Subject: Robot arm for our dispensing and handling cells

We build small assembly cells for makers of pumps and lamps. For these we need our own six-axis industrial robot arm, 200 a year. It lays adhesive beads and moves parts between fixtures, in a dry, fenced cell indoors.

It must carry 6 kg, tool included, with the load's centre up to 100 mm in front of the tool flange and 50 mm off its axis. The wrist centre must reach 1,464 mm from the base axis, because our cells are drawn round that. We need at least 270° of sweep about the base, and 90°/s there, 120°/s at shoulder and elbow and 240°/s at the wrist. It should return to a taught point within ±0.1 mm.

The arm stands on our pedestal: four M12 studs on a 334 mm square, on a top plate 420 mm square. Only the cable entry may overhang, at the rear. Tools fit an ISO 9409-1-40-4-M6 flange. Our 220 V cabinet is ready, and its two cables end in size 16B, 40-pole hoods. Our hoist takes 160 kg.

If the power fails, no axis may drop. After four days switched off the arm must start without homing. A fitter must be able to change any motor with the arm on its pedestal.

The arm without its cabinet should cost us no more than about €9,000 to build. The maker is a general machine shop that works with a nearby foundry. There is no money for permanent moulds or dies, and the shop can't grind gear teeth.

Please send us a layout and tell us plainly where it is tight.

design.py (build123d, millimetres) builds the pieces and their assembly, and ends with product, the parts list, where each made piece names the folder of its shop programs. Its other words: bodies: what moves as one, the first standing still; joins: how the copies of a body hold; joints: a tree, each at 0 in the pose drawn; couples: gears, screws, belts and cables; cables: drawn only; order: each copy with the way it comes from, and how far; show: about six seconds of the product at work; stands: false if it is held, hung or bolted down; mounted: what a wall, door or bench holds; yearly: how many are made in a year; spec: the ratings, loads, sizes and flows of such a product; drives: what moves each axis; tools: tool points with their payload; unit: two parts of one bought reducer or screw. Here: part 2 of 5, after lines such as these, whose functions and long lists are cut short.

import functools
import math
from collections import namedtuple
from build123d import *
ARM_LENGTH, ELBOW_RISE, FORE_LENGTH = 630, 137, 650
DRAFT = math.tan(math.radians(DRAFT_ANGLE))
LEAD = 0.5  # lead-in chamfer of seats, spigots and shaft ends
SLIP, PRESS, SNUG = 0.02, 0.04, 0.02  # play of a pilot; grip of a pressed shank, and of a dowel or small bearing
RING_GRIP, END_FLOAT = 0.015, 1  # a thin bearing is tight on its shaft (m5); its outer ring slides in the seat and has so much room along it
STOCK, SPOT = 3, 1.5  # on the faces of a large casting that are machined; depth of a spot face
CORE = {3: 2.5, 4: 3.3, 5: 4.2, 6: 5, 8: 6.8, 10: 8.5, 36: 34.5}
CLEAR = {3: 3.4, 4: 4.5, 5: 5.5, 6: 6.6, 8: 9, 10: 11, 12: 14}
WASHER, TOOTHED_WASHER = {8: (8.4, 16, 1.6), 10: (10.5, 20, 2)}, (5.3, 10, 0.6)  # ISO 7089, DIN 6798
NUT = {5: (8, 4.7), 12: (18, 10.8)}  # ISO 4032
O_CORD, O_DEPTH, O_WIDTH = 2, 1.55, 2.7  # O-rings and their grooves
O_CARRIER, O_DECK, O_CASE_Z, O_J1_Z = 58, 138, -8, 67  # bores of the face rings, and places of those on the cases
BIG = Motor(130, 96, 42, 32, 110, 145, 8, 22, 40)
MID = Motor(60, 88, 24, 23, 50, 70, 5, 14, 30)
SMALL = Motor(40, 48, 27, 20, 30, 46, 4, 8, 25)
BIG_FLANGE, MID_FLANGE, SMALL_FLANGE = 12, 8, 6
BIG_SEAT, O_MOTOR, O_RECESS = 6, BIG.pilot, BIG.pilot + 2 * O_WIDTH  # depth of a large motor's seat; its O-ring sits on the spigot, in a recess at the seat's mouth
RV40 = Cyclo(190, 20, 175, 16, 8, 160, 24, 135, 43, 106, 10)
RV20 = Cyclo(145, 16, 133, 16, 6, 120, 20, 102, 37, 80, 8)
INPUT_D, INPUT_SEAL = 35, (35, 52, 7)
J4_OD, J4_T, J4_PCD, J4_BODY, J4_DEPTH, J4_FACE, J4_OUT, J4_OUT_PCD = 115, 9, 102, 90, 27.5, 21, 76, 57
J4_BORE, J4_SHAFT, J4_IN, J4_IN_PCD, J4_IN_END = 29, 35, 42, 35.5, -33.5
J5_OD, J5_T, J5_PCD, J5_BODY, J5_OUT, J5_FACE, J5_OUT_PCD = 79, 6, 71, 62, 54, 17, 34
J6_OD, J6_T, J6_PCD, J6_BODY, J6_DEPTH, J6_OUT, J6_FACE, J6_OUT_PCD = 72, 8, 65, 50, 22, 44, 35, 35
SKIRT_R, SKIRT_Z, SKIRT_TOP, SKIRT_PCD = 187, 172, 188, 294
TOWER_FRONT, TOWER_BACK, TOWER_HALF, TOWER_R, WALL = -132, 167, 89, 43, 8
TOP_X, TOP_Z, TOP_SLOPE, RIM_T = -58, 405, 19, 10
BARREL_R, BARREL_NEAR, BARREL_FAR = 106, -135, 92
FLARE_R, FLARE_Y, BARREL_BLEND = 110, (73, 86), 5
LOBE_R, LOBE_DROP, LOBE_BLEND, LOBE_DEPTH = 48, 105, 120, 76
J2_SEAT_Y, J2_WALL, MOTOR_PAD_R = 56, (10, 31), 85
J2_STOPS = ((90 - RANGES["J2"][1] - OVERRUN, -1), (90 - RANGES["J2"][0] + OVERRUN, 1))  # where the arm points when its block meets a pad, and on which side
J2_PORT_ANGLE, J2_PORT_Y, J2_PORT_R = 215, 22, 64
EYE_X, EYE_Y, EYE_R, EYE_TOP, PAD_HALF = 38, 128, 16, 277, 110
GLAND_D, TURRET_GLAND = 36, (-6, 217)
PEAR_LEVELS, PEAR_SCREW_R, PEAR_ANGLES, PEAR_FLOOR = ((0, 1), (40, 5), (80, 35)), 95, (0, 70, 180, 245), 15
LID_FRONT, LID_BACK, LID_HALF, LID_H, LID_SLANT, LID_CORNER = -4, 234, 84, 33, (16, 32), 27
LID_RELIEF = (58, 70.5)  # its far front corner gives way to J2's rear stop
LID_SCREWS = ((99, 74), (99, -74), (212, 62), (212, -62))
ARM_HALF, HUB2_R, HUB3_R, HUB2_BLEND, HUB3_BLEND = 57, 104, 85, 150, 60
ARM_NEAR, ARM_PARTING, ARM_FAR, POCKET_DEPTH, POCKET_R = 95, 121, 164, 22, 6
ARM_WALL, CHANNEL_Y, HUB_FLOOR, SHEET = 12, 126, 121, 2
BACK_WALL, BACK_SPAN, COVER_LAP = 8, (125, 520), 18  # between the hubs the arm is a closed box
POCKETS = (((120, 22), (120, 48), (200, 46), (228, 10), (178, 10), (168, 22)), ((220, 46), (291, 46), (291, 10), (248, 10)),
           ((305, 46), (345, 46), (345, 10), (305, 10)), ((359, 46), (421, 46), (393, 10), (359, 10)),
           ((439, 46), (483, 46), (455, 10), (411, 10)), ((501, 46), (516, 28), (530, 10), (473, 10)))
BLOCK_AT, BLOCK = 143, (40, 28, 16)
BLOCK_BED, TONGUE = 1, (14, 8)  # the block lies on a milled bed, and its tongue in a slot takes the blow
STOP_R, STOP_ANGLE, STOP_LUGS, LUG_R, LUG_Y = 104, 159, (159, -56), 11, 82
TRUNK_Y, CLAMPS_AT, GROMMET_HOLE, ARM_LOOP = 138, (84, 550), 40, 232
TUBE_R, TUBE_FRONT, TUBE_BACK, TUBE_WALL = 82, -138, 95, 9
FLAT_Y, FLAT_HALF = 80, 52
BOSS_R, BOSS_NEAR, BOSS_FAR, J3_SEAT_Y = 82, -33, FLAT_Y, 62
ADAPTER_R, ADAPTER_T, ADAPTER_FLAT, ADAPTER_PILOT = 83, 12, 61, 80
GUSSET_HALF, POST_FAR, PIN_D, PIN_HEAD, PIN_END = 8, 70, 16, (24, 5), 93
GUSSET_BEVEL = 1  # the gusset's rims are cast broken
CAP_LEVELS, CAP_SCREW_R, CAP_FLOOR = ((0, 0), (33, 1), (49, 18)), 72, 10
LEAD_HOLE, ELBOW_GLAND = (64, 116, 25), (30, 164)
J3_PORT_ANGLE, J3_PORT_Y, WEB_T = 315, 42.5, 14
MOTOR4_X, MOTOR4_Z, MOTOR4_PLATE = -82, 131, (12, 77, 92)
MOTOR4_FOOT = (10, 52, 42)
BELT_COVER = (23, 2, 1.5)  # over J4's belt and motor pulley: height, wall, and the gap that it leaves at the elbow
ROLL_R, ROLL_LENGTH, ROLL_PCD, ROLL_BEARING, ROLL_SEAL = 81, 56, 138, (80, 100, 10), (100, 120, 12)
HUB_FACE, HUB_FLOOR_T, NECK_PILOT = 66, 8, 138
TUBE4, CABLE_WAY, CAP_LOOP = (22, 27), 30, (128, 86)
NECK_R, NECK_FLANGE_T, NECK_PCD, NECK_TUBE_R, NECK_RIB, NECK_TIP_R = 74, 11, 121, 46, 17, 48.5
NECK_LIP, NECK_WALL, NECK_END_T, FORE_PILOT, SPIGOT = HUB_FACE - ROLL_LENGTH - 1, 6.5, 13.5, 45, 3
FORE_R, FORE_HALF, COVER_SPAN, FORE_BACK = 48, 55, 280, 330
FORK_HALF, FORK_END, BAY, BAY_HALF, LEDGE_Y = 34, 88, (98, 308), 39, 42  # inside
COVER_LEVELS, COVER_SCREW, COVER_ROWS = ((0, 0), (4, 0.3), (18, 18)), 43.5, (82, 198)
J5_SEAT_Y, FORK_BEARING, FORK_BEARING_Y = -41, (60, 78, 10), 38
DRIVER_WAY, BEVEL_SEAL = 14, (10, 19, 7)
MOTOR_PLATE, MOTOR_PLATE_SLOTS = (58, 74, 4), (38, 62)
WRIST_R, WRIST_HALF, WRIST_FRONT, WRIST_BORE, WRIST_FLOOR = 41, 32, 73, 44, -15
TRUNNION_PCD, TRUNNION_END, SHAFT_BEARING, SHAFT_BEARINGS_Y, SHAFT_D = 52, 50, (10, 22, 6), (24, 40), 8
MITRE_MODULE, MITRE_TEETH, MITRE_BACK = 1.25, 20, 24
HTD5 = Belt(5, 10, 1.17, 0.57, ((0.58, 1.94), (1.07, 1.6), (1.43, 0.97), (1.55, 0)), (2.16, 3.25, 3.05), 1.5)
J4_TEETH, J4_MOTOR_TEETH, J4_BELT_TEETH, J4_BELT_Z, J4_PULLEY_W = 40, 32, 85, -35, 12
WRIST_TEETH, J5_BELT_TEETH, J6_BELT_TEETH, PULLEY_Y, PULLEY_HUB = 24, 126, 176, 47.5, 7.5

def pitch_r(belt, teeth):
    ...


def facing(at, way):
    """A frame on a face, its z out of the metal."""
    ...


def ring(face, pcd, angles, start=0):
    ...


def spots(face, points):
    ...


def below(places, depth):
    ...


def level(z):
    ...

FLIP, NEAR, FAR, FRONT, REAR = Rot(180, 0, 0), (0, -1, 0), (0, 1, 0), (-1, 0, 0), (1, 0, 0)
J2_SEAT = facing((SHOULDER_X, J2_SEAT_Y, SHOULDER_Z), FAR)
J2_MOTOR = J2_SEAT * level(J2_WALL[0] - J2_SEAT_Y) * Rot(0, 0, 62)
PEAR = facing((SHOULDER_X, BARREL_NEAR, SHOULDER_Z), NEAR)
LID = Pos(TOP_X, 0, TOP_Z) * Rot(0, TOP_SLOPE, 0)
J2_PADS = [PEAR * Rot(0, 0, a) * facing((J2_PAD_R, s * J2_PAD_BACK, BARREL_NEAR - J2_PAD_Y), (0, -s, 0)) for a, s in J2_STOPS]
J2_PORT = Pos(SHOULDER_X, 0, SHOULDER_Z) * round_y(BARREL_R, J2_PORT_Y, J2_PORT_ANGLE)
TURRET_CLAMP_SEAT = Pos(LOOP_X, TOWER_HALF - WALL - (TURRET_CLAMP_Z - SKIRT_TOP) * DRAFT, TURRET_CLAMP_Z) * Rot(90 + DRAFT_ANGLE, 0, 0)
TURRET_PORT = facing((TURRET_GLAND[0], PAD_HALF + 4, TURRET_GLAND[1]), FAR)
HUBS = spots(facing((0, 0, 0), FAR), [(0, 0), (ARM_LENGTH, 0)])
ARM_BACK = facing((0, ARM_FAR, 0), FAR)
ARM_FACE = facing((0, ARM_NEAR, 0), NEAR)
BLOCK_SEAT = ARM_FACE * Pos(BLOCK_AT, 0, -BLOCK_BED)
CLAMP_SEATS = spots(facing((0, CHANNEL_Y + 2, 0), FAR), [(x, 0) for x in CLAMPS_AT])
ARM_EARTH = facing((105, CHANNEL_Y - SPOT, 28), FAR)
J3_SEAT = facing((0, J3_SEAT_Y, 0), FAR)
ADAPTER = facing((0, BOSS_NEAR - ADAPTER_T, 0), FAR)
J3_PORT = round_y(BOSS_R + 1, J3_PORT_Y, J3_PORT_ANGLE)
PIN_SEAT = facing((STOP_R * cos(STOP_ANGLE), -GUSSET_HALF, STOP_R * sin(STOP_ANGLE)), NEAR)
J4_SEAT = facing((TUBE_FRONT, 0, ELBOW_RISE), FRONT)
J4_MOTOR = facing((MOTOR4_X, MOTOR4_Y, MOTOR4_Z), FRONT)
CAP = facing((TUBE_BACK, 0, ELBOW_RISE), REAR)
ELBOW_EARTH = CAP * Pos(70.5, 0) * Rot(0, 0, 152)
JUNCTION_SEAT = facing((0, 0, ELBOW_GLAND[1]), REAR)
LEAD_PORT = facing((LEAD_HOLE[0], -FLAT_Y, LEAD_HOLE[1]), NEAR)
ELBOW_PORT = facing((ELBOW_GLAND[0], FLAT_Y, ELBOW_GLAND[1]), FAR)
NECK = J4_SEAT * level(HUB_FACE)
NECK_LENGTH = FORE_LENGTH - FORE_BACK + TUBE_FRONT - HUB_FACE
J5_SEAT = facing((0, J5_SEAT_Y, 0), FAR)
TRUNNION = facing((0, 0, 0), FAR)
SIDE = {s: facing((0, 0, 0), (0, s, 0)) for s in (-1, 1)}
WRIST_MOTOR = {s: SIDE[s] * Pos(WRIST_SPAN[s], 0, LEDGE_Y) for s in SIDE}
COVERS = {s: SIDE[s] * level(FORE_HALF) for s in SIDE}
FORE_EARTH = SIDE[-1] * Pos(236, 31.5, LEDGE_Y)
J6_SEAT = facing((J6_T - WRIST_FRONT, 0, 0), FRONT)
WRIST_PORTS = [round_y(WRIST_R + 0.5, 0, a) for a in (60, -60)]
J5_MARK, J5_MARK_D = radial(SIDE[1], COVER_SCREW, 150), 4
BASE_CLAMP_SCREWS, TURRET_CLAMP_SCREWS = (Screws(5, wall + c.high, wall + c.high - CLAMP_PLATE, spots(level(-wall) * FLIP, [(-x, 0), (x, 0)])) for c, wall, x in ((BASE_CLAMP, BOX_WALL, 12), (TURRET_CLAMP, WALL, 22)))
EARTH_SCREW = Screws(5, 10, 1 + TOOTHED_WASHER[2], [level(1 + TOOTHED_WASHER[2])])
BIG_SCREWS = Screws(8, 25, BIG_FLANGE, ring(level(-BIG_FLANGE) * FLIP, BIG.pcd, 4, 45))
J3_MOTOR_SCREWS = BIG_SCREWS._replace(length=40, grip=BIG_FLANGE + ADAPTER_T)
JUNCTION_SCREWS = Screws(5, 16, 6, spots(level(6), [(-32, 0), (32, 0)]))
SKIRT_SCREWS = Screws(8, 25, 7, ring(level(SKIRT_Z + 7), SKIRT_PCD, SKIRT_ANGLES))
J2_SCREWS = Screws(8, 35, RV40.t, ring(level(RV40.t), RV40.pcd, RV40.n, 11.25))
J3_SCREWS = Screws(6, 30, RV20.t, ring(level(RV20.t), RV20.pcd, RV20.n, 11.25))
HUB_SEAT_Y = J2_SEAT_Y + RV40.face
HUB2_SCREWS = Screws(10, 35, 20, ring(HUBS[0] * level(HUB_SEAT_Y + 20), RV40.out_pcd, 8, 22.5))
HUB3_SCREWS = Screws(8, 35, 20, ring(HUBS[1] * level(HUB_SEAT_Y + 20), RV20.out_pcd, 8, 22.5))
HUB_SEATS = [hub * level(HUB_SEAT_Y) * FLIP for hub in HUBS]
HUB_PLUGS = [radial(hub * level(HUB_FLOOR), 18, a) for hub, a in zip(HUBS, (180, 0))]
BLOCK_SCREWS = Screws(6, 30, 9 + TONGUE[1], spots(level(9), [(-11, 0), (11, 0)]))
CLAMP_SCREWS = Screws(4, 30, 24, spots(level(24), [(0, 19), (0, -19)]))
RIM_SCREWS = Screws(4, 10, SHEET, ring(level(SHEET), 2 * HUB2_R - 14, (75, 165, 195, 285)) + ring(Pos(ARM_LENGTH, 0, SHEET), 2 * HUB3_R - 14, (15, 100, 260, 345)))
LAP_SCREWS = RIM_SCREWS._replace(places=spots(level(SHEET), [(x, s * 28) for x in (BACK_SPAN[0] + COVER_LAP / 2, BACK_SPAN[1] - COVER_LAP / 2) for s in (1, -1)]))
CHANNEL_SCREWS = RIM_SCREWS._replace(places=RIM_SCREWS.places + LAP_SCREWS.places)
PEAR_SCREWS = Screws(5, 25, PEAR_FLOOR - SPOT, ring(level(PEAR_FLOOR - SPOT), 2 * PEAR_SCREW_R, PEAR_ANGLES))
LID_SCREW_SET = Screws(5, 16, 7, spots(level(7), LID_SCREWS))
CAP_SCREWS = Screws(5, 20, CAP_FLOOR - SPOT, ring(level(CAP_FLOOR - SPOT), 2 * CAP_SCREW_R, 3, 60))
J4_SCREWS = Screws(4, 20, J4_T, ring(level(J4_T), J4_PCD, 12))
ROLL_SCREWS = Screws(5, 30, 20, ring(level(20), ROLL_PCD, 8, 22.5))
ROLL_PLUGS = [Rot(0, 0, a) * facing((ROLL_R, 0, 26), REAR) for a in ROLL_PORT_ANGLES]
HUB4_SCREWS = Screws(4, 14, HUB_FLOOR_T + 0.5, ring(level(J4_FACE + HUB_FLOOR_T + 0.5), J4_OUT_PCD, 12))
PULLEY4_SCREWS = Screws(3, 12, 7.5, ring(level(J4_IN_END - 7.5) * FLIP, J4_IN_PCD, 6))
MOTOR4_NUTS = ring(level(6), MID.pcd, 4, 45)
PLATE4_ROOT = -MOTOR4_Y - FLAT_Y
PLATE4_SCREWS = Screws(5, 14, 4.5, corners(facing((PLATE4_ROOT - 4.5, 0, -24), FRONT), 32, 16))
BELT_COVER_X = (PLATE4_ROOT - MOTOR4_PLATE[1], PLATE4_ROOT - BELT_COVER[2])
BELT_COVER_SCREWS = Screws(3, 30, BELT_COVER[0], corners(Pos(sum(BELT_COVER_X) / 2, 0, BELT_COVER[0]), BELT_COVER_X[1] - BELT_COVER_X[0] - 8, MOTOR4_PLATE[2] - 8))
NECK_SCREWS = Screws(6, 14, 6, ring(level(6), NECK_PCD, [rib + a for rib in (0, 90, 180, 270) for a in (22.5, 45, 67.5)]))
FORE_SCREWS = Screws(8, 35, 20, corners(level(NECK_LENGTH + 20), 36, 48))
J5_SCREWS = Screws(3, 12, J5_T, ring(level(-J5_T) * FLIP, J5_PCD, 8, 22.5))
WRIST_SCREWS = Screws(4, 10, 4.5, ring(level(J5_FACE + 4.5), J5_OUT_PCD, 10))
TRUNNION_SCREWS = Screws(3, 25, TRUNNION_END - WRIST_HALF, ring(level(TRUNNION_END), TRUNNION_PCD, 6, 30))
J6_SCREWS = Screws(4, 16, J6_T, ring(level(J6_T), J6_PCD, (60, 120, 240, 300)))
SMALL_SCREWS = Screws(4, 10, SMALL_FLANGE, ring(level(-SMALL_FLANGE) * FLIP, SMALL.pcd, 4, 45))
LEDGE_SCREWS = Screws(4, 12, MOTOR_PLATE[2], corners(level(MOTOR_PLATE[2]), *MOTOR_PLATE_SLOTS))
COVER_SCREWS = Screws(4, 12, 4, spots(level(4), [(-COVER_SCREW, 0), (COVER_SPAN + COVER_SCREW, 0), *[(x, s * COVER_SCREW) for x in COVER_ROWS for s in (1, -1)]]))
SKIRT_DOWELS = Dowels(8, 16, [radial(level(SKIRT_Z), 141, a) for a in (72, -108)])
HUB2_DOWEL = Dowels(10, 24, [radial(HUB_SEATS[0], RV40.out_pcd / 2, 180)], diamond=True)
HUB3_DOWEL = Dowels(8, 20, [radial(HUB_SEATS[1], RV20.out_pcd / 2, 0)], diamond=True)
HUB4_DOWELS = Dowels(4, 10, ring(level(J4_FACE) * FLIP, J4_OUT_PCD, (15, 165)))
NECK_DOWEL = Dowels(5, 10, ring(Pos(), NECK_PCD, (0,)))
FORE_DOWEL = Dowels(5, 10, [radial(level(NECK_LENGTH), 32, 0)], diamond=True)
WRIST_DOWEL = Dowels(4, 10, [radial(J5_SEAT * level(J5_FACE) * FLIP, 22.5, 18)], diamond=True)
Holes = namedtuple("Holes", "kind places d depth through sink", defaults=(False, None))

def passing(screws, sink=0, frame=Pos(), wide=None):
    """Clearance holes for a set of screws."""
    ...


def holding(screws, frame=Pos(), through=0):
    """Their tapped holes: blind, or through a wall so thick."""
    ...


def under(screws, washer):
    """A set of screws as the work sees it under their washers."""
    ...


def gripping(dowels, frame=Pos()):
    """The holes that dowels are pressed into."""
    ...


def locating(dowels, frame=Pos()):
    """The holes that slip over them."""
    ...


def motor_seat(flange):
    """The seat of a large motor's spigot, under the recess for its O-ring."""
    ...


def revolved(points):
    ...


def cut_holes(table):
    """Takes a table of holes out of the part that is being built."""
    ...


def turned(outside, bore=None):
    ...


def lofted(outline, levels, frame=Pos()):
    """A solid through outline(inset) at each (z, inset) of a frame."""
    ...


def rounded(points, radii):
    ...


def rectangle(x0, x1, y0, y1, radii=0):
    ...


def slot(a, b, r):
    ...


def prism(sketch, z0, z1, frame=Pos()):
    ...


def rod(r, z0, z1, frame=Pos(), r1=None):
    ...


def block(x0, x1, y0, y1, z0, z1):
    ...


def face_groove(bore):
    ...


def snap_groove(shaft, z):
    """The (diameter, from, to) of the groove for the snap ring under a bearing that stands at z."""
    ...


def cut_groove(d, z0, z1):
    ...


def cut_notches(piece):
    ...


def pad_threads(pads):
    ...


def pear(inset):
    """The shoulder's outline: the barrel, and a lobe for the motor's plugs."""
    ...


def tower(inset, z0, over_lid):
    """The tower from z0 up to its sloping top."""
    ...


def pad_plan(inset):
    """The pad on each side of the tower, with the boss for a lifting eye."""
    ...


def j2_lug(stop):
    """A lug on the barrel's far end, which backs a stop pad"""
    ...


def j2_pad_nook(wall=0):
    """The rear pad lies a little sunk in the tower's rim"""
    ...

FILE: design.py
def turret_skin(stock=0):
    depth = BARREL_FAR - BARREL_NEAR
    with BuildPart() as pads:
        add(lofted(pad_plan, ((SKIRT_TOP - 2, 0), (EYE_TOP, (EYE_TOP - SKIRT_TOP) * DRAFT))))
        add(prism(rounded([(-19, EYE_TOP + 1), (-36, 236), (-90, 220), (-90, EYE_TOP + 1)], [0, 22, 0, 0]), -150, 150, facing((0, 0, 0), NEAR)), mode=Mode.SUBTRACT)
    with BuildPart() as skin:
        add(tower(0, SKIRT_TOP - 2, STOCK))
        add(pads.part)
        fillet(skin.edges(Select.NEW).filter_by_position(Axis.Z, SKIRT_TOP - 1, TOP_Z), 4)
        add(rod(SKIRT_R, SKIRT_Z - stock, SKIRT_TOP, r1=SKIRT_R - (SKIRT_TOP - SKIRT_Z + stock) * DRAFT))
        fillet(skin.edges(Select.NEW), 6)
        add(lofted(lambda i: rectangle(TOWER_BACK - 8, SKIRT_R - 2 - i, i - 12, 12 - i, 3), ((SKIRT_TOP - 2, 0), (SKIRT_TOP + 15, 1))))  # zero mark lug
        add(rod(BARREL_R, -depth - stock, stock, PEAR))
        fillet(skin.edges(Select.NEW), BARREL_BLEND)
        add(PEAR * revolved([(r, BARREL_NEAR - y) for r, y in ((0, FLARE_Y[0]), (BARREL_R, FLARE_Y[0]), (FLARE_R, FLARE_Y[1]), (FLARE_R, BARREL_FAR + stock), (0, BARREL_FAR + stock))]))
        add(prism(pear(0), -LOBE_DEPTH, stock, PEAR))
        add(TURRET_PORT * revolved([(0, -12), (23, -12), (23, -1), (22 - stock, stock), (0, stock)]))  # the gland's boss, its rim cast with a bevel
        add([j2_lug(stop) for stop in J2_STOPS])
        add(j2_pad_nook(), mode=Mode.SUBTRACT)
    return skin.part


LID_FACE = rectangle(-12, LID_BACK + 20, -TOWER_HALF - 8, LID_RELIEF[1] + 1, 10.5)
LID_FACE_REAR = rectangle(LID_RELIEF[0] - 3, LID_BACK + 20, LID_RELIEF[1] - 12, TOWER_HALF + 8, 10.5)


def hatch(z0, z1):
    """The upright opening through which J1's motor is lifted, between two heights over the cover's face; two ears take the rear screws"""
    half = [(154, 55.5), (132, 55.5), (132, BIG.frame / 2 + 2), (-48, BIG.frame / 2 + 2)]
    plan = rounded(half + [(x, -y) for x, y in half[::-1]], [3, 3, 3, 22, 22, 3, 3, 3])
    return prism(plan, EYE_TOP, TOP_Z + 60) & LID * block(-60, 300, -100, 100, z0, z1)


def turret_room(stock=0):
    """All that is hollow in the turret"""
    motor_face = BARREL_NEAR - J2_WALL[0]
    with BuildPart() as shaft:
        add(tower(WALL, SKIRT_Z - stock - 1, -RIM_T))
        add(rod(BARREL_R, BARREL_NEAR - BARREL_FAR, motor_face, PEAR), mode=Mode.SUBTRACT)
        add(j2_pad_nook(WALL), mode=Mode.SUBTRACT)
    with BuildPart() as room:
        add(shaft.part)
        add(hatch(-RIM_T - 4, STOCK + 1))
        add(rod(BARREL_R - WALL, motor_face - 2, -14, PEAR))
        add(rod(MOTOR_PAD_R + 1, motor_face - 2, motor_face + stock, PEAR, r1=MOTOR_PAD_R - stock / 2), mode=Mode.SUBTRACT)
        add(prism(pear(WALL), WALL - LOBE_DEPTH, -14, PEAR))
        add(prism(pear(18), -16, stock + 1, PEAR))
        add(prism(rectangle(-26, 14, WALL - PAD_HALF + 2, PAD_HALF - WALL - 2, 6), SKIRT_TOP + 4, 236))
        add(prism(rectangle(-54, 14, WALL - PAD_HALF + 2, PAD_HALF - WALL - 2, 6), SKIRT_TOP + 4, 218))
    return room.part


TURRET_HOLES = {
    "flange room": Holes("bored", [J2_SEAT * level(BARREL_FAR - J2_SEAT_Y)], RV40.od + 2, BARREL_FAR - J2_SEAT_Y),
    "case seat": Holes("bored", [J2_SEAT], RV40.body, J2_SEAT_Y - J2_WALL[1]),
    "seal seat": Holes("bored", [J2_SEAT * level(J2_WALL[1] - J2_SEAT_Y)], INPUT_SEAL[1], INPUT_SEAL[2]),
    "input way": Holes("milled", [J2_SEAT * level(J2_WALL[1] - J2_SEAT_Y - INPUT_SEAL[2])], 44, J2_WALL[1] - J2_WALL[0] - INPUT_SEAL[2] - BIG_SEAT, True),
    "case threads": holding(J2_SCREWS, J2_SEAT),
    "gland thread": Holes("tapped", [TURRET_PORT], GLAND_D, 20, True),
    "grease way": Holes("drilled", ring(J2_SEAT * level(J2_WALL[1] - J2_SEAT_Y), 2 * J2_PORT_R, (-J2_PORT_ANGLE,)), 8, J2_WALL[1] - J2_PORT_Y + 4),
    "grease bore": Holes("drilled", [J2_PORT], CORE[8], BARREL_R - J2_PORT_R),
    "grease port": Holes("tapped", [J2_PORT], 8, 12),
    "pad threads": pad_threads(J2_PADS),
    "clamp holes": passing(TURRET_CLAMP_SCREWS._replace(grip=WALL + 1), frame=TURRET_CLAMP_SEAT),
    **motor_seat(J2_MOTOR),
    "motor threads": holding(BIG_SCREWS, J2_MOTOR),
    "pear threads": holding(PEAR_SCREWS, PEAR, 14),
    "lid threads": holding(LID_SCREW_SET, LID, RIM_T),
    "skirt holes": passing(SKIRT_SCREWS, SKIRT_TOP - SKIRT_Z - SKIRT_SCREWS.grip),
    "dowel holes": locating(SKIRT_DOWELS),
    "eye threads": Holes("tapped", spots(level(EYE_TOP), [(EYE_X, EYE_Y), (EYE_X, -EYE_Y)]), 10, 20),
}


def make_turret():
    with BuildPart() as turret:
        add(turret_skin())
        add([turret_room(), *[prism(face, 0, 20, LID) for face in (LID_FACE, LID_FACE_REAR)]], mode=Mode.SUBTRACT)
        cut_holes(TURRET_HOLES)
        cut_notches("Turret")
    return turret.part


# ================================================================ covers
def disc(r):
    with BuildSketch() as sketch:
        Circle(r)
    return sketch.sketch


def fore_plan(inset):
    return slot((0, 0), (COVER_SPAN, 0), FORE_R - inset)


# a shell with screw pockets: its outline, the (z, inset) levels outside and inside, its screws, the direction in which each pocket runs out, the pockets' radius and wall
Shell = namedtuple("Shell", "outline outside inside screws ways pocket wall")
SHOULDER_COVER = Shell(pear, PEAR_LEVELS, ((0, 5.5), (38.5, 9), (76, 37)), PEAR_SCREWS, PEAR_ANGLES, 10, 4)
ELBOW_CAP = Shell(lambda i: disc(TUBE_R - i), CAP_LEVELS, ((0, 4), (31.5, 5.2), (45, 19.5)), CAP_SCREWS, (60, 180, 300), 10, 4)
FOREARM_COVER = Shell(fore_plan, COVER_LEVELS, ((0, 3.8), (2.6, 4), (14.6, 19.2)), COVER_SCREWS, (180, 0, 90, 270, 90, 270), 11, 3.5)


def screw_pockets(shell, grow, z0):
    floor = shell.screws.grip + SPOT
    levels = [(z, (floor - z) * 2 * DRAFT) for z in (z0, shell.outside[-1][0] + 1)]
    return [lofted(lambda i: slot((0, 0), (30, 0), shell.pocket + grow - i), levels, Pos(p.position.X, p.position.Y) * Rot(0, 0, a)) for p, a in zip(shell.screws.places, shell.ways)]


def shell_skin(shell, stock=0):
    (z, inset), *_ = shell.outside[1:]
    with BuildPart() as skin:
        add(lofted(shell.outline, [(-stock, -stock * inset / z), *shell.outside[1:]]))
        add([p.fillet(min(shell.pocket - 6, 3), p.faces().sort_by(Axis.Z)[0].edges()) for p in screw_pockets(shell, 0, shell.screws.grip + SPOT)], mode=Mode.SUBTRACT)
    return skin.part


def shell_room(shell, stock=0):
    with BuildPart() as room:
        add(lofted(shell.outline, [(-stock - 1, shell.inside[0][1] - (stock + 1) * DRAFT), *shell.inside[1:]]))
        fillet(room.faces().sort_by(Axis.Z)[-1].edges(), 4)
        add(screw_pockets(shell, shell.wall, -stock - 2), mode=Mode.SUBTRACT)
    return room.part


def shell_holes(shell):
    return {"screw holes": passing(shell.screws, SPOT, wide=12)}


def shell_cover(shell):
    with BuildPart() as cover:
        add(shell_skin(shell))
        add(shell_room(shell), mode=Mode.SUBTRACT)
        cut_holes(shell_holes(shell))
    return cover.part


def make_shoulder_cover():
    return shell_cover(SHOULDER_COVER)


def make_elbow_cap():
    return shell_cover(ELBOW_CAP)


def make_forearm_cover():
    return shell_cover(FOREARM_COVER)


def lid_plan(inset, rise=0):
    side, back = (inset + rise * slant / LID_H for slant in LID_SLANT)
    x0, x1, y, corner = LID_FRONT + inset + rise * 0.05, LID_BACK - back, LID_HALF - side, LID_CORNER - 0.6 * inset - 0.1 * rise
    return rounded([(x0, -y), (x1 - corner, -y), (x1, corner - y), (x1, y - corner), (x1 - corner, y), (x0, y)], [4, 12, 12, 12, 12, 4])


def lid_relief(grow):
    x, y = LID_RELIEF
    return lofted(lambda i: rectangle(LID_FRONT - 30, x + grow + i, y - grow - i, LID_HALF + 30, 5 + grow), [(z, z * DRAFT) for z in (-8, LID_H + 1)])


def tower_cover_skin(stock=0):
    with BuildPart() as skin:
        add(lofted(lambda z: lid_plan(0, z), ((-stock,) * 2, (LID_H,) * 2)))
        fillet(skin.faces().sort_by(Axis.Z)[-1].edges(), 3)
        add(lid_relief(0), mode=Mode.SUBTRACT)
    return skin.part


def tower_cover_room(stock=0):
    with BuildPart() as room:
        add(lofted(lambda z: lid_plan(5.5, z), ((-stock - 1,) * 2, (LID_H - 4,) * 2)))
        fillet(room.faces().sort_by(Axis.Z)[-1].edges(), 3)
        add(lid_relief(5), mode=Mode.SUBTRACT)
        for (x, y), a in zip(LID_SCREWS, (90, -90, 45, -45)):  # screw bosses
            add(lofted(lambda i: slot((0, 0), (25, 0), 9 - i), ((-stock - 2, -stock * DRAFT), (LID_H, -1)), Pos(x, y) * Rot(0, 0, a)), mode=Mode.SUBTRACT)
    return room.part


TOWER_COVER_HOLES = {"screw holes": passing(LID_SCREW_SET, LID_H - LID_SCREW_SET.grip, wide=12)}


def make_tower_cover():
    with BuildPart() as cover:
        add(tower_cover_skin())
        add(tower_cover_room(), mode=Mode.SUBTRACT)
        cut_holes(TOWER_COVER_HOLES)
    return cover.part


# ================================================================ upper arm
def arm_plan(inset):
    """Two hubs, blended into a straight bar."""
    def blend(hub_r, r, x, way):
        along = math.sqrt((hub_r + r) ** 2 - (ARM_HALF + r) ** 2)
        f = (hub_r - inset) / (hub_r + r)
        return (x + way * along * f, (ARM_HALF + r) * f), (x + way * along, ARM_HALF - inset)

    (a, b), (d, c) = blend(HUB2_R, HUB2_BLEND, 0, 1), blend(HUB3_R, HUB3_BLEND, ARM_LENGTH, -1)
    flip = lambda p: (p[0], -p[1])
    with BuildSketch() as sketch:
        with BuildLine():
            ThreePointArc(a, (inset - HUB2_R, 0), flip(a))
            RadiusArc(flip(a), flip(b), HUB2_BLEND + inset)
            Line(flip(b), flip(c))
            RadiusArc(flip(c), flip(d), HUB3_BLEND + inset)
            ThreePointArc(flip(d), (ARM_LENGTH + HUB3_R - inset, 0), d)
            RadiusArc(d, c, HUB3_BLEND + inset)
            Line(c, b)
            RadiusArc(b, a, HUB2_BLEND + inset)
        make_face()
    return sketch.sketch


def shrunk(points, inset):
    """A polygon with all its sides moved in."""
    turn = math.copysign(1, sum(a[0] * b[1] - b[0] * a[1] for a, b in zip(points, points[1:] + points[:1])))
    out = []
    for a, p, b in zip(points[-1:] + points[:-1], points, points[1:] + points[:1]):
        n, m = (Vector(-(t[1] - s[1]), t[0] - s[0]).normalized() * turn for s, t in ((a, p), (p, b)))
        q = Vector(*p) + (n + m) * (inset / (1 + n.dot(m)))
        out.append((q.X, q.Y))
    return out[::int(turn)]


ARM_PAD = ((534, -27), (556, -72), (571, -65), (549, -20))
ARM_EAR = ((532, 45), (556, 45), (556, 68), (535, 68))


def arm_pocket(outline):
    with BuildPart() as pocket:
        with BuildSketch(Plane.XZ.offset(-ARM_NEAR)):
            add(rounded(shrunk(outline, 0), POCKET_R))
        extrude(amount=-POCKET_DEPTH, taper=3)
        fillet(pocket.faces().sort_by(Axis.Y)[-1].edges(), 3)
    return pocket.part


def arm_skin(stock=0):
    side = facing((0, 0, 0), NEAR)
    drawn = lambda y: (-y, abs(y - ARM_PARTING) * DRAFT)
    through = [drawn(y) for y in (ARM_FAR + stock, ARM_PARTING, ARM_NEAR)]
    with BuildPart() as arm:
        add(lofted(arm_plan, through, side))
        for a in STOP_LUGS:  # J3's stop lugs
            place = side * Pos(ARM_LENGTH, 0) * Rot(0, 0, a)
            add(lofted(lambda i: slot((HUB3_R - 20, 0), (STOP_R, 0), LUG_R + 1 - i), [drawn(y) for y in (ARM_PARTING + 4, ARM_PARTING, ARM_NEAR)], place))
            add(rod(LUG_R, -ARM_NEAR, -LUG_Y, place * Pos(STOP_R, 0), r1=LUG_R - 0.5))
        add(lofted(lambda i: rounded(shrunk(ARM_EAR, i), 3), [drawn(y) for y in (ARM_PARTING + 4, ARM_PARTING, ARM_NEAR)], side))
        add(lofted(lambda i: rounded(shrunk(ARM_PAD, i), 3), [drawn(y) for y in (ARM_PARTING + 4, ARM_PARTING, LUG_Y + 2)], side))
        pockets = [arm_pocket(outline) for outline in POCKETS]
        add(pockets + [pocket.mirror(Plane.XY) for pocket in pockets], mode=Mode.SUBTRACT)
    return arm.part


def arm_room(stock=0):
    """A well in the back of each hub, and the cable tunnel between them"""
    with BuildPart() as room:
        add(lofted(arm_plan, [(-y, ARM_WALL + 1.6 + (ARM_FAR - y) * 2 * DRAFT) for y in (ARM_FAR + stock, CHANNEL_Y)], facing((0, 0, 0), NEAR)))
        fillet(room.faces().sort_by(Axis.Y)[0].edges(), 4)
        add(block(*BACK_SPAN, ARM_FAR - BACK_WALL, ARM_FAR + stock + 1, -HUB2_R, HUB2_R), mode=Mode.SUBTRACT)
        for hub, r in zip(HUBS, (HUB2_R - 28, HUB3_R - 26)):
            add(rod(r - 4, HUB_FLOOR, CHANNEL_Y, hub, r1=r))
        for seat in CLAMP_SEATS:
            add(lofted(lambda i: rectangle(i - 12, 12 - i, i - 28, 28 - i, 4), ((-8, 0), (stock, 1)), seat), mode=Mode.SUBTRACT)
    return room.part


def tongue(play=0):
    x = (BLOCK[0] - TONGUE[0]) / 2 - 1
    return slot((-x, 0), (x, 0), (TONGUE[0] - play) / 2)


BLOCK_BED_OUTLINE = rectangle(-BLOCK[0] / 2 - 3, BLOCK[0] / 2 + 3, -BLOCK[1] / 2 - 3, BLOCK[1] / 2 + 3, 6)
HUB2_WASHERS, HUB3_WASHERS = under(HUB2_SCREWS, WASHER[10]), under(HUB3_SCREWS, WASHER[8])
ARM_HOLES = {
    "J2 seat": Holes("bored", [HUBS[0] * level(ARM_NEAR) * FLIP], RV40.out, HUB_SEAT_Y - ARM_NEAR),
    "J3 seat": Holes("bored", [HUBS[1] * level(ARM_NEAR) * FLIP], RV20.out, HUB_SEAT_Y - ARM_NEAR),
    "J2 screw holes": passing(HUB2_WASHERS, HUB_FLOOR - HUB_SEAT_Y - HUB2_WASHERS.grip, wide=22),
    "J3 screw holes": passing(HUB3_WASHERS, HUB_FLOOR - HUB_SEAT_Y - HUB3_WASHERS.grip, wide=18),
    "J2 dowel hole": gripping(HUB2_DOWEL),
    "J3 dowel hole": gripping(HUB3_DOWEL),
    "grease ports": Holes("tapped", HUB_PLUGS, 8, HUB_FLOOR - HUB_SEAT_Y, True),
    "tooling holes": Holes("drilled", [p for x, pcd in ((0, 160), (ARM_LENGTH, 124)) for p in ring(ARM_FACE * Pos(x, 0), pcd, 2, 90)], CLEAR[6], CHANNEL_Y - ARM_NEAR, True),
    "block threads": holding(BLOCK_SCREWS, BLOCK_SEAT),
    "pad holes": Holes("drilled", spots(facing((0, LUG_Y + 2, 0), NEAR), [(552, -45)]) + spots(facing((0, ARM_NEAR, 0), NEAR), [(543, 6)]), 6, 8),
    "cover threads": holding(RIM_SCREWS, ARM_BACK),
    "lap threads": holding(LAP_SCREWS, ARM_BACK, BACK_WALL),
    "earth thread": holding(EARTH_SCREW, ARM_EARTH)._replace(sink=(14, SPOT)),
    "clamp threads": Holes("tapped", [seat * p for seat in CLAMP_SEATS for p in below(CLAMP_SCREWS.places, CLAMP_SCREWS.grip)], 4, 7),
}


def make_upper_arm():
    with BuildPart() as arm:
        add(arm_skin())
        add([arm_room(), prism(BLOCK_BED_OUTLINE, 0, BLOCK_BED, BLOCK_SEAT), prism(tongue(), -TONGUE[1], 0, BLOCK_SEAT)], mode=Mode.SUBTRACT)
        cut_holes(ARM_HOLES)
        cut_notches("Upper arm")
        add([seat * face_groove(O_CARRIER) for seat in HUB_SEATS], mode=Mode.SUBTRACT)
    return arm.part


def half_cover(x0, x1):
    """The cover of a hub's well is two like halves, which close round the harness"""
    with BuildPart() as cover:
        with BuildSketch():
            add(arm_plan(1))
            add(rectangle(x0, x1, 0.1, HUB2_R), mode=Mode.INTERSECT)
            with Locations((0, 0), (ARM_LENGTH, 0)):
                Circle(GROMMET_HOLE / 2, mode=Mode.SUBTRACT)
            with Locations(*below(CHANNEL_SCREWS.places, SHEET)):
                Circle(CLEAR[CHANNEL_SCREWS.m] / 2, mode=Mode.SUBTRACT)
        extrude(amount=SHEET)
    return cover.part


def make_channel_cover():
    return half_cover(-HUB2_R, BACK_SPAN[0] + COVER_LAP)


def make_upper_channel_cover():
    return half_cover(BACK_SPAN[1] - COVER_LAP, ARM_LENGTH + HUB3_R)


BLOCK_OUTLINE = rounded([(-BLOCK[0] / 2, -BLOCK[1] / 2), (BLOCK[0] / 2 - 5, -BLOCK[1] / 2), (BLOCK[0] / 2, 5 - BLOCK[1] / 2), (BLOCK[0] / 2, BLOCK[1] / 2 - 5), (BLOCK[0] / 2 - 5, BLOCK[1] / 2), (-BLOCK[0] / 2, BLOCK[1] / 2)], 0)
BLOCK_HOLES = {"screw holes": passing(BLOCK_SCREWS, BLOCK[2] + TONGUE[1] - BLOCK_SCREWS.grip)}
TONGUE_H, TONGUE_PLAY = TONGUE[1] - 0.5, 0.2  # less play than the screws have in their holes, so the tongue bears first


def make_stop_block():
    with BuildPart() as stop:
        extrude(BLOCK_OUTLINE, BLOCK[2])
        extrude(tongue(TONGUE_PLAY), -TONGUE_H)
        chamfer(stop.faces().sort_by(Axis.Z)[0].edges(), LEAD)
        cut_holes(BLOCK_HOLES)
    return stop.part


# ================================================================ elbow
def tube_section(inset, flat_half, stock=0):
    """A round tube with a flat pad on each side."""
    y, drop = FLAT_Y - inset + stock, (FLAT_Y - inset) * DRAFT
    with BuildSketch() as sketch:
        Circle(TUBE_R - inset)
        add(rounded([(-y, -flat_half), (0, -flat_half - drop), (y, -flat_half), (y, flat_half), (0, flat_half + drop), (-y, flat_half)], 0))
        Rectangle(2 * y, 3 * TUBE_R, mode=Mode.INTERSECT)
    return sketch.sketch


AXIS4 = facing((0, 0, ELBOW_RISE), REAR)


def elbow_skin(stock=0):
    side = facing((0, 0, 0), NEAR)
    drawn = lambda *ys: [(-y, abs(y) * DRAFT) for y in ys]
    with BuildPart() as skin:
        add(prism(tube_section(0, FLAT_HALF, stock), TUBE_FRONT - stock, TUBE_BACK + stock, AXIS4))
        add(rod(BOSS_R + 1.5, 0, BOSS_FAR + stock, TRUNNION, r1=BOSS_R + 1.5 - (BOSS_FAR + stock) * DRAFT))
        add(lofted(lambda i: rectangle(i - 46, 46 - i, 60, ELBOW_RISE - 40), drawn(BOSS_FAR + stock, 0), side))
        add(rod(BOSS_R + 1.5, 0, -BOSS_NEAR, side, r1=BOSS_R + 1.5 + BOSS_NEAR * DRAFT))
        if stock:
            add(rod(BOSS_R + 0.5, -BOSS_NEAR - 1, stock - BOSS_NEAR, side, r1=BOSS_R) & block(-90, 90, -90, 90, -90, ADAPTER_FLAT + 0.5))
        gusset = [(TUBE_FRONT + 4, 64), (-66, -30), (60, -30), (TUBE_BACK - 8, 64)]
        flanks = drawn(GUSSET_HALF - GUSSET_BEVEL, 0, GUSSET_BEVEL - GUSSET_HALF)
        add(lofted(lambda i: rounded(shrunk(gusset, i), 0), [(-GUSSET_HALF, GUSSET_BEVEL), *flanks, (GUSSET_HALF, GUSSET_BEVEL)], side))
        add(lofted(lambda i: slot((BOSS_R - 20, 0), (STOP_R, 0), 15 - i), drawn(POST_FAR, 0, -GUSSET_HALF - SPOT), side * Rot(0, 0, STOP_ANGLE)))
    return skin.part


def belt_slot(inset):
    x = TUBE_FRONT - J4_BELT_Z
    return rectangle(x - 9 + inset, x + 8 - inset, MOTOR4_Z - 34 + inset, MOTOR4_Z + 38 - inset, 5 - inset)


def elbow_room(stock=0):
    """Belt room, cable room and the room round J3's input gear"""
    wall_y = J3_SEAT_Y - RV20.depth - 4
    with BuildPart() as tube:
        add(prism(tube_section(TUBE_WALL + 1, FLAT_HALF - 14), TUBE_FRONT + 22, TUBE_BACK - 14, AXIS4))
        add(prism(rectangle(-45, TUBE_R, ELBOW_GLAND[1] - ELBOW_RISE - 10, TUBE_R, 6), -WEB_T, 0, AXIS4), mode=Mode.SUBTRACT)  # web for the junction block; it runs on to the far wall, which feeds it
    with BuildPart() as well:
        add(rod(60, BOSS_NEAR + 12, wall_y - 12, TRUNNION))
        fillet(well.edges().filter_by(GeomType.CIRCLE), 5)
        add(block(-90, 90, -90, 90, 52, 90), mode=Mode.SUBTRACT)
    with BuildPart() as room:
        add([tube.part, well.part])
        add(rod(TUBE_R - 19, TUBE_BACK - 16, TUBE_BACK + stock + 1, AXIS4))
        add(prism(belt_slot(0), 40, FLAT_Y + stock + 1, facing((0, 0, 0), NEAR)))
    return room.part


J3_WALL = J3_SEAT * level(-RV20.depth - 4)

ELBOW_HOLES = {
    "flange room": Holes("bored", [J3_SEAT * level(BOSS_FAR - J3_SEAT_Y)], RV20.od + 1, BOSS_FAR - J3_SEAT_Y),
    "case seat": Holes("bored", [J3_SEAT], RV20.body, RV20.depth + 4),
    "seal seat": Holes("bored", [J3_WALL], INPUT_SEAL[1], INPUT_SEAL[2]),
    "input way": Holes("milled", [J3_WALL * level(-INPUT_SEAL[2])], 44, 12 - INPUT_SEAL[2], True),
    "case threads": holding(J3_SCREWS, J3_SEAT),
    "gland thread": Holes("tapped", [ELBOW_PORT], GLAND_D, 24, True),
    "grease port": Holes("tapped", [J3_PORT], 8, BOSS_R + 2 - RV20.body / 2, True),
    "adapter seat": Holes("bored", [ADAPTER * level(ADAPTER_T) * FLIP], ADAPTER_PILOT, 12, True),
    "motor threads": holding(J3_MOTOR_SCREWS, ADAPTER),
    "pin hole": Holes("reamed", [PIN_SEAT], PIN_D, GUSSET_HALF + POST_FAR, True, (25, SPOT)),
    "lead hole": Holes("milled", [LEAD_PORT], LEAD_HOLE[2], 16, True),
    "plate threads": holding(PLATE4_SCREWS, J4_MOTOR, TUBE_WALL + 1),
    "J4 seat": Holes("bored", [J4_SEAT], J4_BODY, 22, True),
    "J4 threads": holding(J4_SCREWS, J4_SEAT),
    "housing threads": holding(ROLL_SCREWS, J4_SEAT),
    "cap threads": holding(CAP_SCREWS, CAP),
    "earth thread": holding(EARTH_SCREW, ELBOW_EARTH),
    "junction threads": holding(JUNCTION_SCREWS, JUNCTION_SEAT, WEB_T),
    "side tooling holes": Holes("drilled", [facing((x, FLAT_Y, z), FAR) for x, z in (LEAD_HOLE[:2], *[(TUBE_FRONT - J4_BELT_Z, MOTOR4_Z + s * 26) for s in (1, -1)])], CLEAR[6], TUBE_WALL + 1, True),
    "web tooling holes": Holes("drilled", ring(AXIS4, 68, (45, 90, 135)), CLEAR[6], WEB_T, True),
}


def make_elbow_housing():
    with BuildPart() as elbow:
        add(elbow_skin())
        add(elbow_room(), mode=Mode.SUBTRACT)
        cut_holes(ELBOW_HOLES)
        cut_notches("Elbow housing")
    return elbow.part


ADAPTER_STEPS = [(2 * ADAPTER_R, 0, ADAPTER_T), (ADAPTER_PILOT - SLIP, ADAPTER_T, ADAPTER_T + 6)]
ADAPTER_BORE = [(O_RECESS, 0, O_DEPTH), (BIG.pilot, O_DEPTH, BIG_SEAT), (48, BIG_SEAT, ADAPTER_T + 6)]
ADAPTER_HOLES = {"screw holes": Holes("drilled", below(BIG_SCREWS.places, BIG_FLANGE), CLEAR[8], ADAPTER_T, True)}


def make_j3_adapter():
    with BuildPart() as adapter:
        add(turned(ADAPTER_STEPS, ADAPTER_BORE))
        add(block(-ADAPTER_R, ADAPTER_R, -ADAPTER_R, -ADAPTER_FLAT, 0, ADAPTER_T), mode=Mode.SUBTRACT)  # flat under the tube
        cut_holes(ADAPTER_HOLES)
    return adapter.part


PIN_STEPS = [(PIN_D - 0.2, -GUSSET_HALF - PIN_END, -30), (PIN_D + PRESS, -30, 0), (PIN_HEAD[0], 0, PIN_HEAD[1])]


def make_stop_pin():
    with BuildPart() as pin:
        add(turned(PIN_STEPS))
    return pin.part


PLATE4_OUTLINE = rectangle(PLATE4_ROOT - MOTOR4_PLATE[1], PLATE4_ROOT, -MOTOR4_PLATE[2] / 2, MOTOR4_PLATE[2] / 2)
TAKE_UP = 1.5  # a belt is tightened by sliding its motor so far each way
FOOT4_OUTLINE = rectangle(PLATE4_ROOT - MOTOR4_FOOT[0], PLATE4_ROOT, -MOTOR4_FOOT[1] / 2, MOTOR4_FOOT[1] / 2)
PLATE4_HOLES = {"foot holes": passing(PLATE4_SCREWS, MOTOR4_FOOT[0] - PLATE4_SCREWS.grip), "cover threads": holding(BELT_COVER_SCREWS, level(MOTOR4_PLATE[0]))}


def take_up(p, d):
    return slot((p.position.X - TAKE_UP, p.position.Y), (p.position.X + TAKE_UP, p.position.Y), d / 2)


def nut_track(p):
    """A nut slides in this with the motor, and can't turn"""
    x, y, half = p.position.X, p.position.Y, NUT[5][0] / 2 + 0.15
    return slot((x - TAKE_UP - 2, y), (x + TAKE_UP + 2, y), half)


def make_j4_motor_plate():
    with BuildPart() as plate:
        extrude(PLATE4_OUTLINE, MOTOR4_PLATE[0])
        extrude(FOOT4_OUTLINE, -MOTOR4_FOOT[2])
        extrude(take_up(Pos(), MID.pilot + 0.2), MOTOR4_PLATE[0], mode=Mode.SUBTRACT)
        for p in MOTOR4_NUTS:
            add([prism(take_up(p, CLEAR[5]), 0, p.position.Z), prism(nut_track(p), p.position.Z, MOTOR4_PLATE[0])], mode=Mode.SUBTRACT)
        cut_holes(PLATE4_HOLES)
    return plate.part


BELT_COVER_HOLES = {"screw holes": passing(BELT_COVER_SCREWS)}


def make_j4_belt_cover():  # open only towards the elbow, where the belt goes in
    (x0, x1), half, (high, wall, _) = BELT_COVER_X, MOTOR4_PLATE[2] / 2, BELT_COVER
    side = [(x1 + 1, half - 8), (x1 - 8, half - 8), (x1 - 8, half - wall), (x0 + 8, half - wall), (x0 + 8, half - 8), (x0 + wall, half - 8)]
    radii = [0, 0, 3, 3, 0, 3]
    with BuildPart() as cover:
        extrude(rectangle(x0, x1, -half, half, [4, 0, 0, 4]), high)
        add(prism(rounded(side + [(x, -y) for x, y in side[::-1]], radii + radii[::-1]), -1, high - wall), mode=Mode.SUBTRACT)
        cut_holes(BELT_COVER_HOLES)
    return cover.part


# ================================================================ J4
PULLEY4_Z = (J4_BELT_Z - J4_PULLEY_W / 2, J4_BELT_Z + J4_PULLEY_W / 2)
PULLEY4_STEPS = [(2 * (pitch_r(HTD5, J4_TEETH) - HTD5.land), *PULLEY4_Z)]
PULLEY4_BORE = [(J4_BORE, PULLEY4_Z[0], J4_IN_END), (J4_IN, J4_IN_END, PULLEY4_Z[1])]
PULLEY4_HOLES = {"screw holes": passing(PULLEY4_SCREWS)}
GROOVE_R = 1.6
GROOVE_ROOT = PULLEY4_STEPS[0][0] / 2 - HTD5.groove[0] + GROOVE_R


def make_j4_pulley():  # HTD 5M
    with BuildPart() as pulley:
        add(turned(PULLEY4_STEPS, PULLEY4_BORE))
        groove = prism(slot((GROOVE_ROOT, 0), (GROOVE_ROOT + 4, 0), GROOVE_R), *PULLEY4_Z)
        with PolarLocations(0, J4_TEETH):
            add(groove, mode=Mode.SUBTRACT)
        cut_holes(PULLEY4_HOLES)
    return pulley.part


ROLL_BEARING_Z = ROLL_LENGTH - ROLL_SEAL[2] - END_FLOAT - ROLL_BEARING[2]
ROLL_STEPS = [(2 * ROLL_R, 0, ROLL_LENGTH)]
ROLL_SEAL_Z = ROLL_LENGTH - ROLL_SEAL[2]
ROLL_BORE = [(J4_OD, 0, ROLL_BEARING_Z - 3), (ROLL_BEARING[1] + SLIP, ROLL_BEARING_Z - 3, ROLL_SEAL_Z), (ROLL_SEAL[1], ROLL_SEAL_Z, ROLL_LENGTH)]
ROLL_HOLES = {"screw holes": passing(ROLL_SCREWS, ROLL_LENGTH - ROLL_SCREWS.grip), "grease ports": Holes("tapped", ROLL_PLUGS, 6, ROLL_R - J4_OD / 2 + 1, True)}


def make_roll_housing():
    with BuildPart() as housing:
        add(turned(ROLL_STEPS, ROLL_BORE))
        cut_holes(ROLL_HOLES)
        cut_notches("Roll housing")
    return housing.part


HUB_STEPS = [(ROLL_BEARING[0] + RING_GRIP, J4_FACE, ROLL_SEAL_Z - END_FLOAT), (ROLL_BEARING[0] + 6, ROLL_SEAL_Z - END_FLOAT, ROLL_SEAL_Z), (ROLL_SEAL[0], ROLL_SEAL_Z, ROLL_LENGTH + 1),
             (NECK_PILOT - 5 * SLIP, ROLL_LENGTH + 1, HUB_FACE)]
HUB_BORE = [(J4_SHAFT + 3, J4_FACE, J4_FACE + 2), (TUBE4[1], J4_FACE + 2, J4_FACE + HUB4_SCREWS.grip), (68, J4_FACE + HUB4_SCREWS.grip, HUB_FACE)]
HUB_GROOVE = snap_groove(ROLL_BEARING[0], ROLL_BEARING_Z)
HUB_HOLES = {"screw holes": passing(HUB4_SCREWS), "neck threads": holding(NECK_SCREWS, level(HUB_FACE), NECK_LIP), "neck dowel hole": gripping(NECK_DOWEL, level(HUB_FACE)), "dowel holes": gripping(HUB4_DOWELS)}


def make_roll_hub():
    with BuildPart() as hub:
        add(turned(HUB_STEPS, HUB_BORE))
        cut_groove(*HUB_GROOVE)
        cut_holes(HUB_HOLES)
    return hub.part


J4_TUBE = [(TUBE4[1] - 0.4, -50, J4_FACE + 2), (TUBE4[1] + 1.5 * PRESS, J4_FACE + 2, J4_FACE + HUB4_SCREWS.grip), (34, J4_FACE + HUB4_SCREWS.grip, J4_FACE + HUB4_SCREWS.grip + 4)]
J4_TUBE_BORE = [(TUBE4[0], J4_TUBE[0][1], J4_TUBE[-1][2])]


def make_j4_cable_tube():
    with BuildPart() as tube:
        add(turned(J4_TUBE, J4_TUBE_BORE))
    return tube.part


def neck_section(grow):
    """A tube with four ribs."""
    with BuildSketch() as sketch:
        Circle(NECK_TUBE_R + grow)
        with PolarLocations(0, 2, angular_range=180):
            Rectangle(2 * NECK_R + 20, NECK_RIB + 2 * grow)
        fillet(sketch.vertices().filter_by(lambda v: math.hypot(v.X, v.Y) < NECK_R), 3)
    return sketch.sketch


def neck_skin(stock=0):
    rim = NECK_R - (NECK_FLANGE_T + NECK_LIP) * DRAFT
    slope = (rim - 1 - NECK_TIP_R) / (NECK_LENGTH - NECK_FLANGE_T)
    with BuildPart() as skin:
        add(lofted(neck_section, [(z, (NECK_LENGTH - z) * DRAFT) for z in (0, NECK_LENGTH + stock)]))
        add(rod(rim - 1, NECK_FLANGE_T, NECK_LENGTH + stock, r1=NECK_TIP_R - stock * slope), mode=Mode.INTERSECT)
        add(rod(NECK_R + stock * DRAFT, -NECK_LIP - stock, NECK_FLANGE_T, r1=rim))
        add(rod(NECK_TUBE_R + 4.5, NECK_FLANGE_T, NECK_FLANGE_T + 3, r1=NECK_TUBE_R + 1.5))  # blend at the tube's foot
        add(turned([(FORE_PILOT - SLIP + 2 * stock, NECK_LENGTH - 1, NECK_LENGTH + SPIGOT + stock)]))
    return skin.part


def neck_room(stock=0):
    end, top, r = NECK_LENGTH - NECK_END_T, NECK_LENGTH + SPIGOT + stock + 1, NECK_TUBE_R - NECK_WALL
    with BuildPart() as room:
        add(revolved([(0, -stock - 1), (r + end * DRAFT, -stock - 1), (r, end), (15.4, end), (15, top), (0, top)]))
        fillet(room.edges().filter_by_position(Axis.Z, end - 0.1, end + 0.1).filter_by(GeomType.CIRCLE).sort_by(SortBy.RADIUS)[-1], 3)
    return room.part


NECK_HOLES = {"hub seat": Holes("bored", [level(-NECK_LIP) * FLIP], NECK_PILOT, NECK_LIP), "hub screw holes": passing(NECK_SCREWS, NECK_FLANGE_T - NECK_SCREWS.grip),
              "hub dowel hole": locating(NECK_DOWEL), "forearm threads": holding(FORE_SCREWS, through=NECK_END_T + 1), "forearm dowel hole": gripping(FORE_DOWEL)}


def make_neck():
    with BuildPart() as neck:
        add(neck_skin())
        add(neck_room(), mode=Mode.SUBTRACT)
        cut_holes(NECK_HOLES)
        cut_notches("Neck")
    return neck.part


# ================================================================ forearm
def belt_recess(inset):
    return rectangle(48 + inset, BAY[1] - inset, inset - BAY_HALF, BAY_HALF - inset, [10, 30, 30, 10])


def forearm_skin(stock=0):
    half = FORE_HALF + stock
    with BuildPart() as skin:
        add(lofted(fore_plan, [(y, (abs(y) - FORE_HALF) * DRAFT) for y in (-half, 0, half)], SIDE[-1]))
        add(rod(NECK_TIP_R, COVER_SPAN, FORE_BACK + stock, facing((0, 0, 0), REAR)))
        for s in SIDE:  # belt recesses
            add(lofted(belt_recess, [(LEDGE_Y, 0.6)] * (not stock) + [(LEDGE_Y + STOCK, 0.6), (FORE_HALF + STOCK, 0)], SIDE[s]), mode=Mode.SUBTRACT)
    return skin.part


def forearm_room(stock=0):
    """The fork's gap and the motor bay."""
    with BuildPart() as gap:
        add(prism(rectangle(-FORE_R - 2, FORK_END, -FORK_HALF, FORK_HALF, [0, 8, 8, 0]), -FORE_R - 3, FORE_R + 3))
    with BuildPart() as bay:
        add(prism(rectangle(*BAY, -BAY_HALF - 1, BAY_HALF + 1, [6, 30, 30, 6]), 10 - LEDGE_Y, LEDGE_Y - 10, SIDE[-1]))
        fillet(bay.faces().filter_by(Axis.Y).edges(), 4)
        add(prism(rectangle(BAY[0] + 6, BAY[1] - 12, -24, 24, 6), -FORE_HALF - stock - 1, FORE_HALF + stock + 1, SIDE[-1]))
    with BuildPart() as room:
        add([gap.part, bay.part])
    return room.part


FORE_END = facing((FORE_BACK, 0, 0), REAR)
NECK_IN_FORE = Pos(FORE_LENGTH, 0, -ELBOW_RISE) * NECK
DRIVER_WAYS = [NECK_IN_FORE * p * level(FORE_BACK - FORE_SCREWS.grip - FORK_END) for p in FORE_SCREWS.places]  # in the root of the fork, in line with the screws
FOREARM_HOLES = {
    "J5 flange room": Holes("bored", [COVERS[-1]], J5_OD + 0.5, FORE_HALF + J5_SEAT_Y),
    "J5 seat": Holes("bored", [J5_SEAT * FLIP], J5_BODY, -J5_SEAT_Y - FORK_HALF, True),
    "J5 threads": holding(J5_SCREWS, J5_SEAT, -J5_SEAT_Y - FORK_HALF),
    "bearing seat": Holes("bored", [COVERS[1]], FORK_BEARING[1] + SLIP, FORE_HALF - FORK_BEARING_Y + END_FLOAT),
    "trunnion way": Holes("milled", [SIDE[1] * level(FORK_BEARING_Y - END_FLOAT)], FORK_BEARING[1] - 5, FORK_BEARING_Y - END_FLOAT - FORK_HALF, True),
    "zero hole": Holes("reamed", [J5_MARK * level(FORE_HALF)], J5_MARK_D, FORE_HALF - FORK_HALF, True),
    **{f"{name} plate threads": holding(LEDGE_SCREWS, WRIST_MOTOR[s], 10) for s, name in ((-1, "near"), (1, "far"))},
    **{f"{name} cover threads": holding(COVER_SCREWS, COVERS[s]) for s, name in ((-1, "near"), (1, "far"))},
    "earth thread": holding(EARTH_SCREW, FORE_EARTH, 10),
    "neck seat": Holes("bored", [FORE_END], FORE_PILOT, 4),
    "cable way": Holes("milled", [FORE_END * level(-4)], CABLE_WAY, FORE_BACK - BAY[1] - 1, True),
    "neck screw holes": passing(FORE_SCREWS, 11, NECK_IN_FORE),
    "dowel hole": locating(FORE_DOWEL, NECK_IN_FORE),
    "driver ways": Holes("drilled", DRIVER_WAYS, DRIVER_WAY, BAY[0] - FORK_END, True),
}


def make_forearm():
    with BuildPart() as forearm:
        add(forearm_skin())
        add(forearm_room(), mode=Mode.SUBTRACT)
        cut_holes(FOREARM_HOLES)
    return forearm.part


MOTOR_PLATE_HOLES = {"motor threads": holding(SMALL_SCREWS, through=MOTOR_PLATE[2])}


def motor_plate_blank():
    with BuildPart() as blank:
        with BuildSketch():
            RectangleRounded(*MOTOR_PLATE[:2], 4)
            Circle(SMALL.pilot / 2 + 0.2, mode=Mode.SUBTRACT)
            add([take_up(p, CLEAR[4]) for p in LEDGE_SCREWS.places], mode=Mode.SUBTRACT)
        extrude(amount=MOTOR_PLATE[2])
    return blank.part


def make_wrist_motor_plate():
    with BuildPart() as plate:
        add(motor_plate_blank())
        cut_holes(MOTOR_PLATE_HOLES)
    return plate.part


# ================================================================ wrist
WRIST_OUTLINE = rectangle(-WRIST_FRONT, WRIST_R, -WRIST_R, WRIST_R, [2, WRIST_R - 0.5, WRIST_R - 0.5, 2])
WRIST_HOLES = {
    "J5 seat": Holes("bored", [SIDE[-1] * level(WRIST_HALF)], J5_OUT, WRIST_HALF + J5_SEAT_Y + J5_FACE),
    "trunnion seat": Holes("bored", [SIDE[1] * level(WRIST_HALF)], WRIST_BORE, WRIST_HALF - WRIST_FLOOR),
    "J5 screw holes": passing(WRIST_SCREWS, WRIST_FLOOR - J5_SEAT_Y - J5_FACE - WRIST_SCREWS.grip, J5_SEAT),
    "trunnion threads": holding(TRUNNION_SCREWS, TRUNNION),
    "J6 flange room": Holes("milled", [J6_SEAT * level(J6_T)], J6_OD + 0.5, J6_T),
    "J6 seat": Holes("bored", [J6_SEAT], J6_BODY, J6_DEPTH + 1),
    "gear way": Holes("milled", [J6_SEAT * level(-J6_DEPTH - 1)], 29, WRIST_FRONT - J6_T - J6_DEPTH - 1 - 14, True),
    "J6 threads": holding(J6_SCREWS, J6_SEAT),
    "dowel hole": gripping(WRIST_DOWEL),
    "zero hole": Holes("reamed", [J5_MARK * level(WRIST_HALF)], J5_MARK_D, 6),
    "grease ports": Holes("tapped", WRIST_PORTS, 6, WRIST_R + 1 - WRIST_BORE / 2, True),
}


def make_wrist_body():
    with BuildPart() as wrist:
        add(prism(WRIST_OUTLINE, -WRIST_HALF, WRIST_HALF, SIDE[-1]))
        cut_holes(WRIST_HOLES)
    return wrist.part


BEARING_END = SHAFT_BEARINGS_Y[1] + SHAFT_BEARING[2]
COLLAR_Y = FORK_BEARING_Y + FORK_BEARING[2]
TRUNNION_STEPS = [(WRIST_BORE - SLIP, SHAFT_BEARINGS_Y[0], WRIST_HALF), (FORK_BEARING[0] + RING_GRIP, WRIST_HALF, COLLAR_Y), (FORK_BEARING[0] + 5, COLLAR_Y, TRUNNION_END)]
TRUNNION_BORE = [(SHAFT_BEARING[1] - SNUG / 2, SHAFT_BEARINGS_Y[0], SHAFT_BEARINGS_Y[0] + SHAFT_BEARING[2]), (BEVEL_SEAL[1], SHAFT_BEARINGS_Y[0] + SHAFT_BEARING[2], SHAFT_BEARINGS_Y[1]),
                 (SHAFT_BEARING[1] - SNUG / 2, SHAFT_BEARINGS_Y[1], BEARING_END), (42, BEARING_END, TRUNNION_END)]
TRUNNION_GROOVE = snap_groove(FORK_BEARING[0], FORK_BEARING_Y)
TRUNNION_HOLES = {"screw holes": passing(TRUNNION_SCREWS)}


def make_trunnion():
    with BuildPart() as trunnion:
        add(turned(TRUNNION_STEPS, TRUNNION_BORE))
        cut_groove(*TRUNNION_GROOVE)
        cut_holes(TRUNNION_HOLES)
    return trunnion.part


MITRE_FRONT, MITRE_SCREW, FLAT = 11, 19.5, 0.5
BEVEL_STEPS = [(SHAFT_D - SLIP, MITRE_FRONT, MITRE_BACK), (SHAFT_BEARING[0] + SNUG / 2, MITRE_BACK, BEARING_END), (13, BEARING_END, PULLEY_Y), (SHAFT_D - SLIP, PULLEY_Y, LEDGE_Y + SMALL.reach)]
BEVEL_FLATS = [(MITRE_SCREW - 3, MITRE_SCREW + 3), (PULLEY_Y + 0.75, PULLEY_Y + 6.75)]
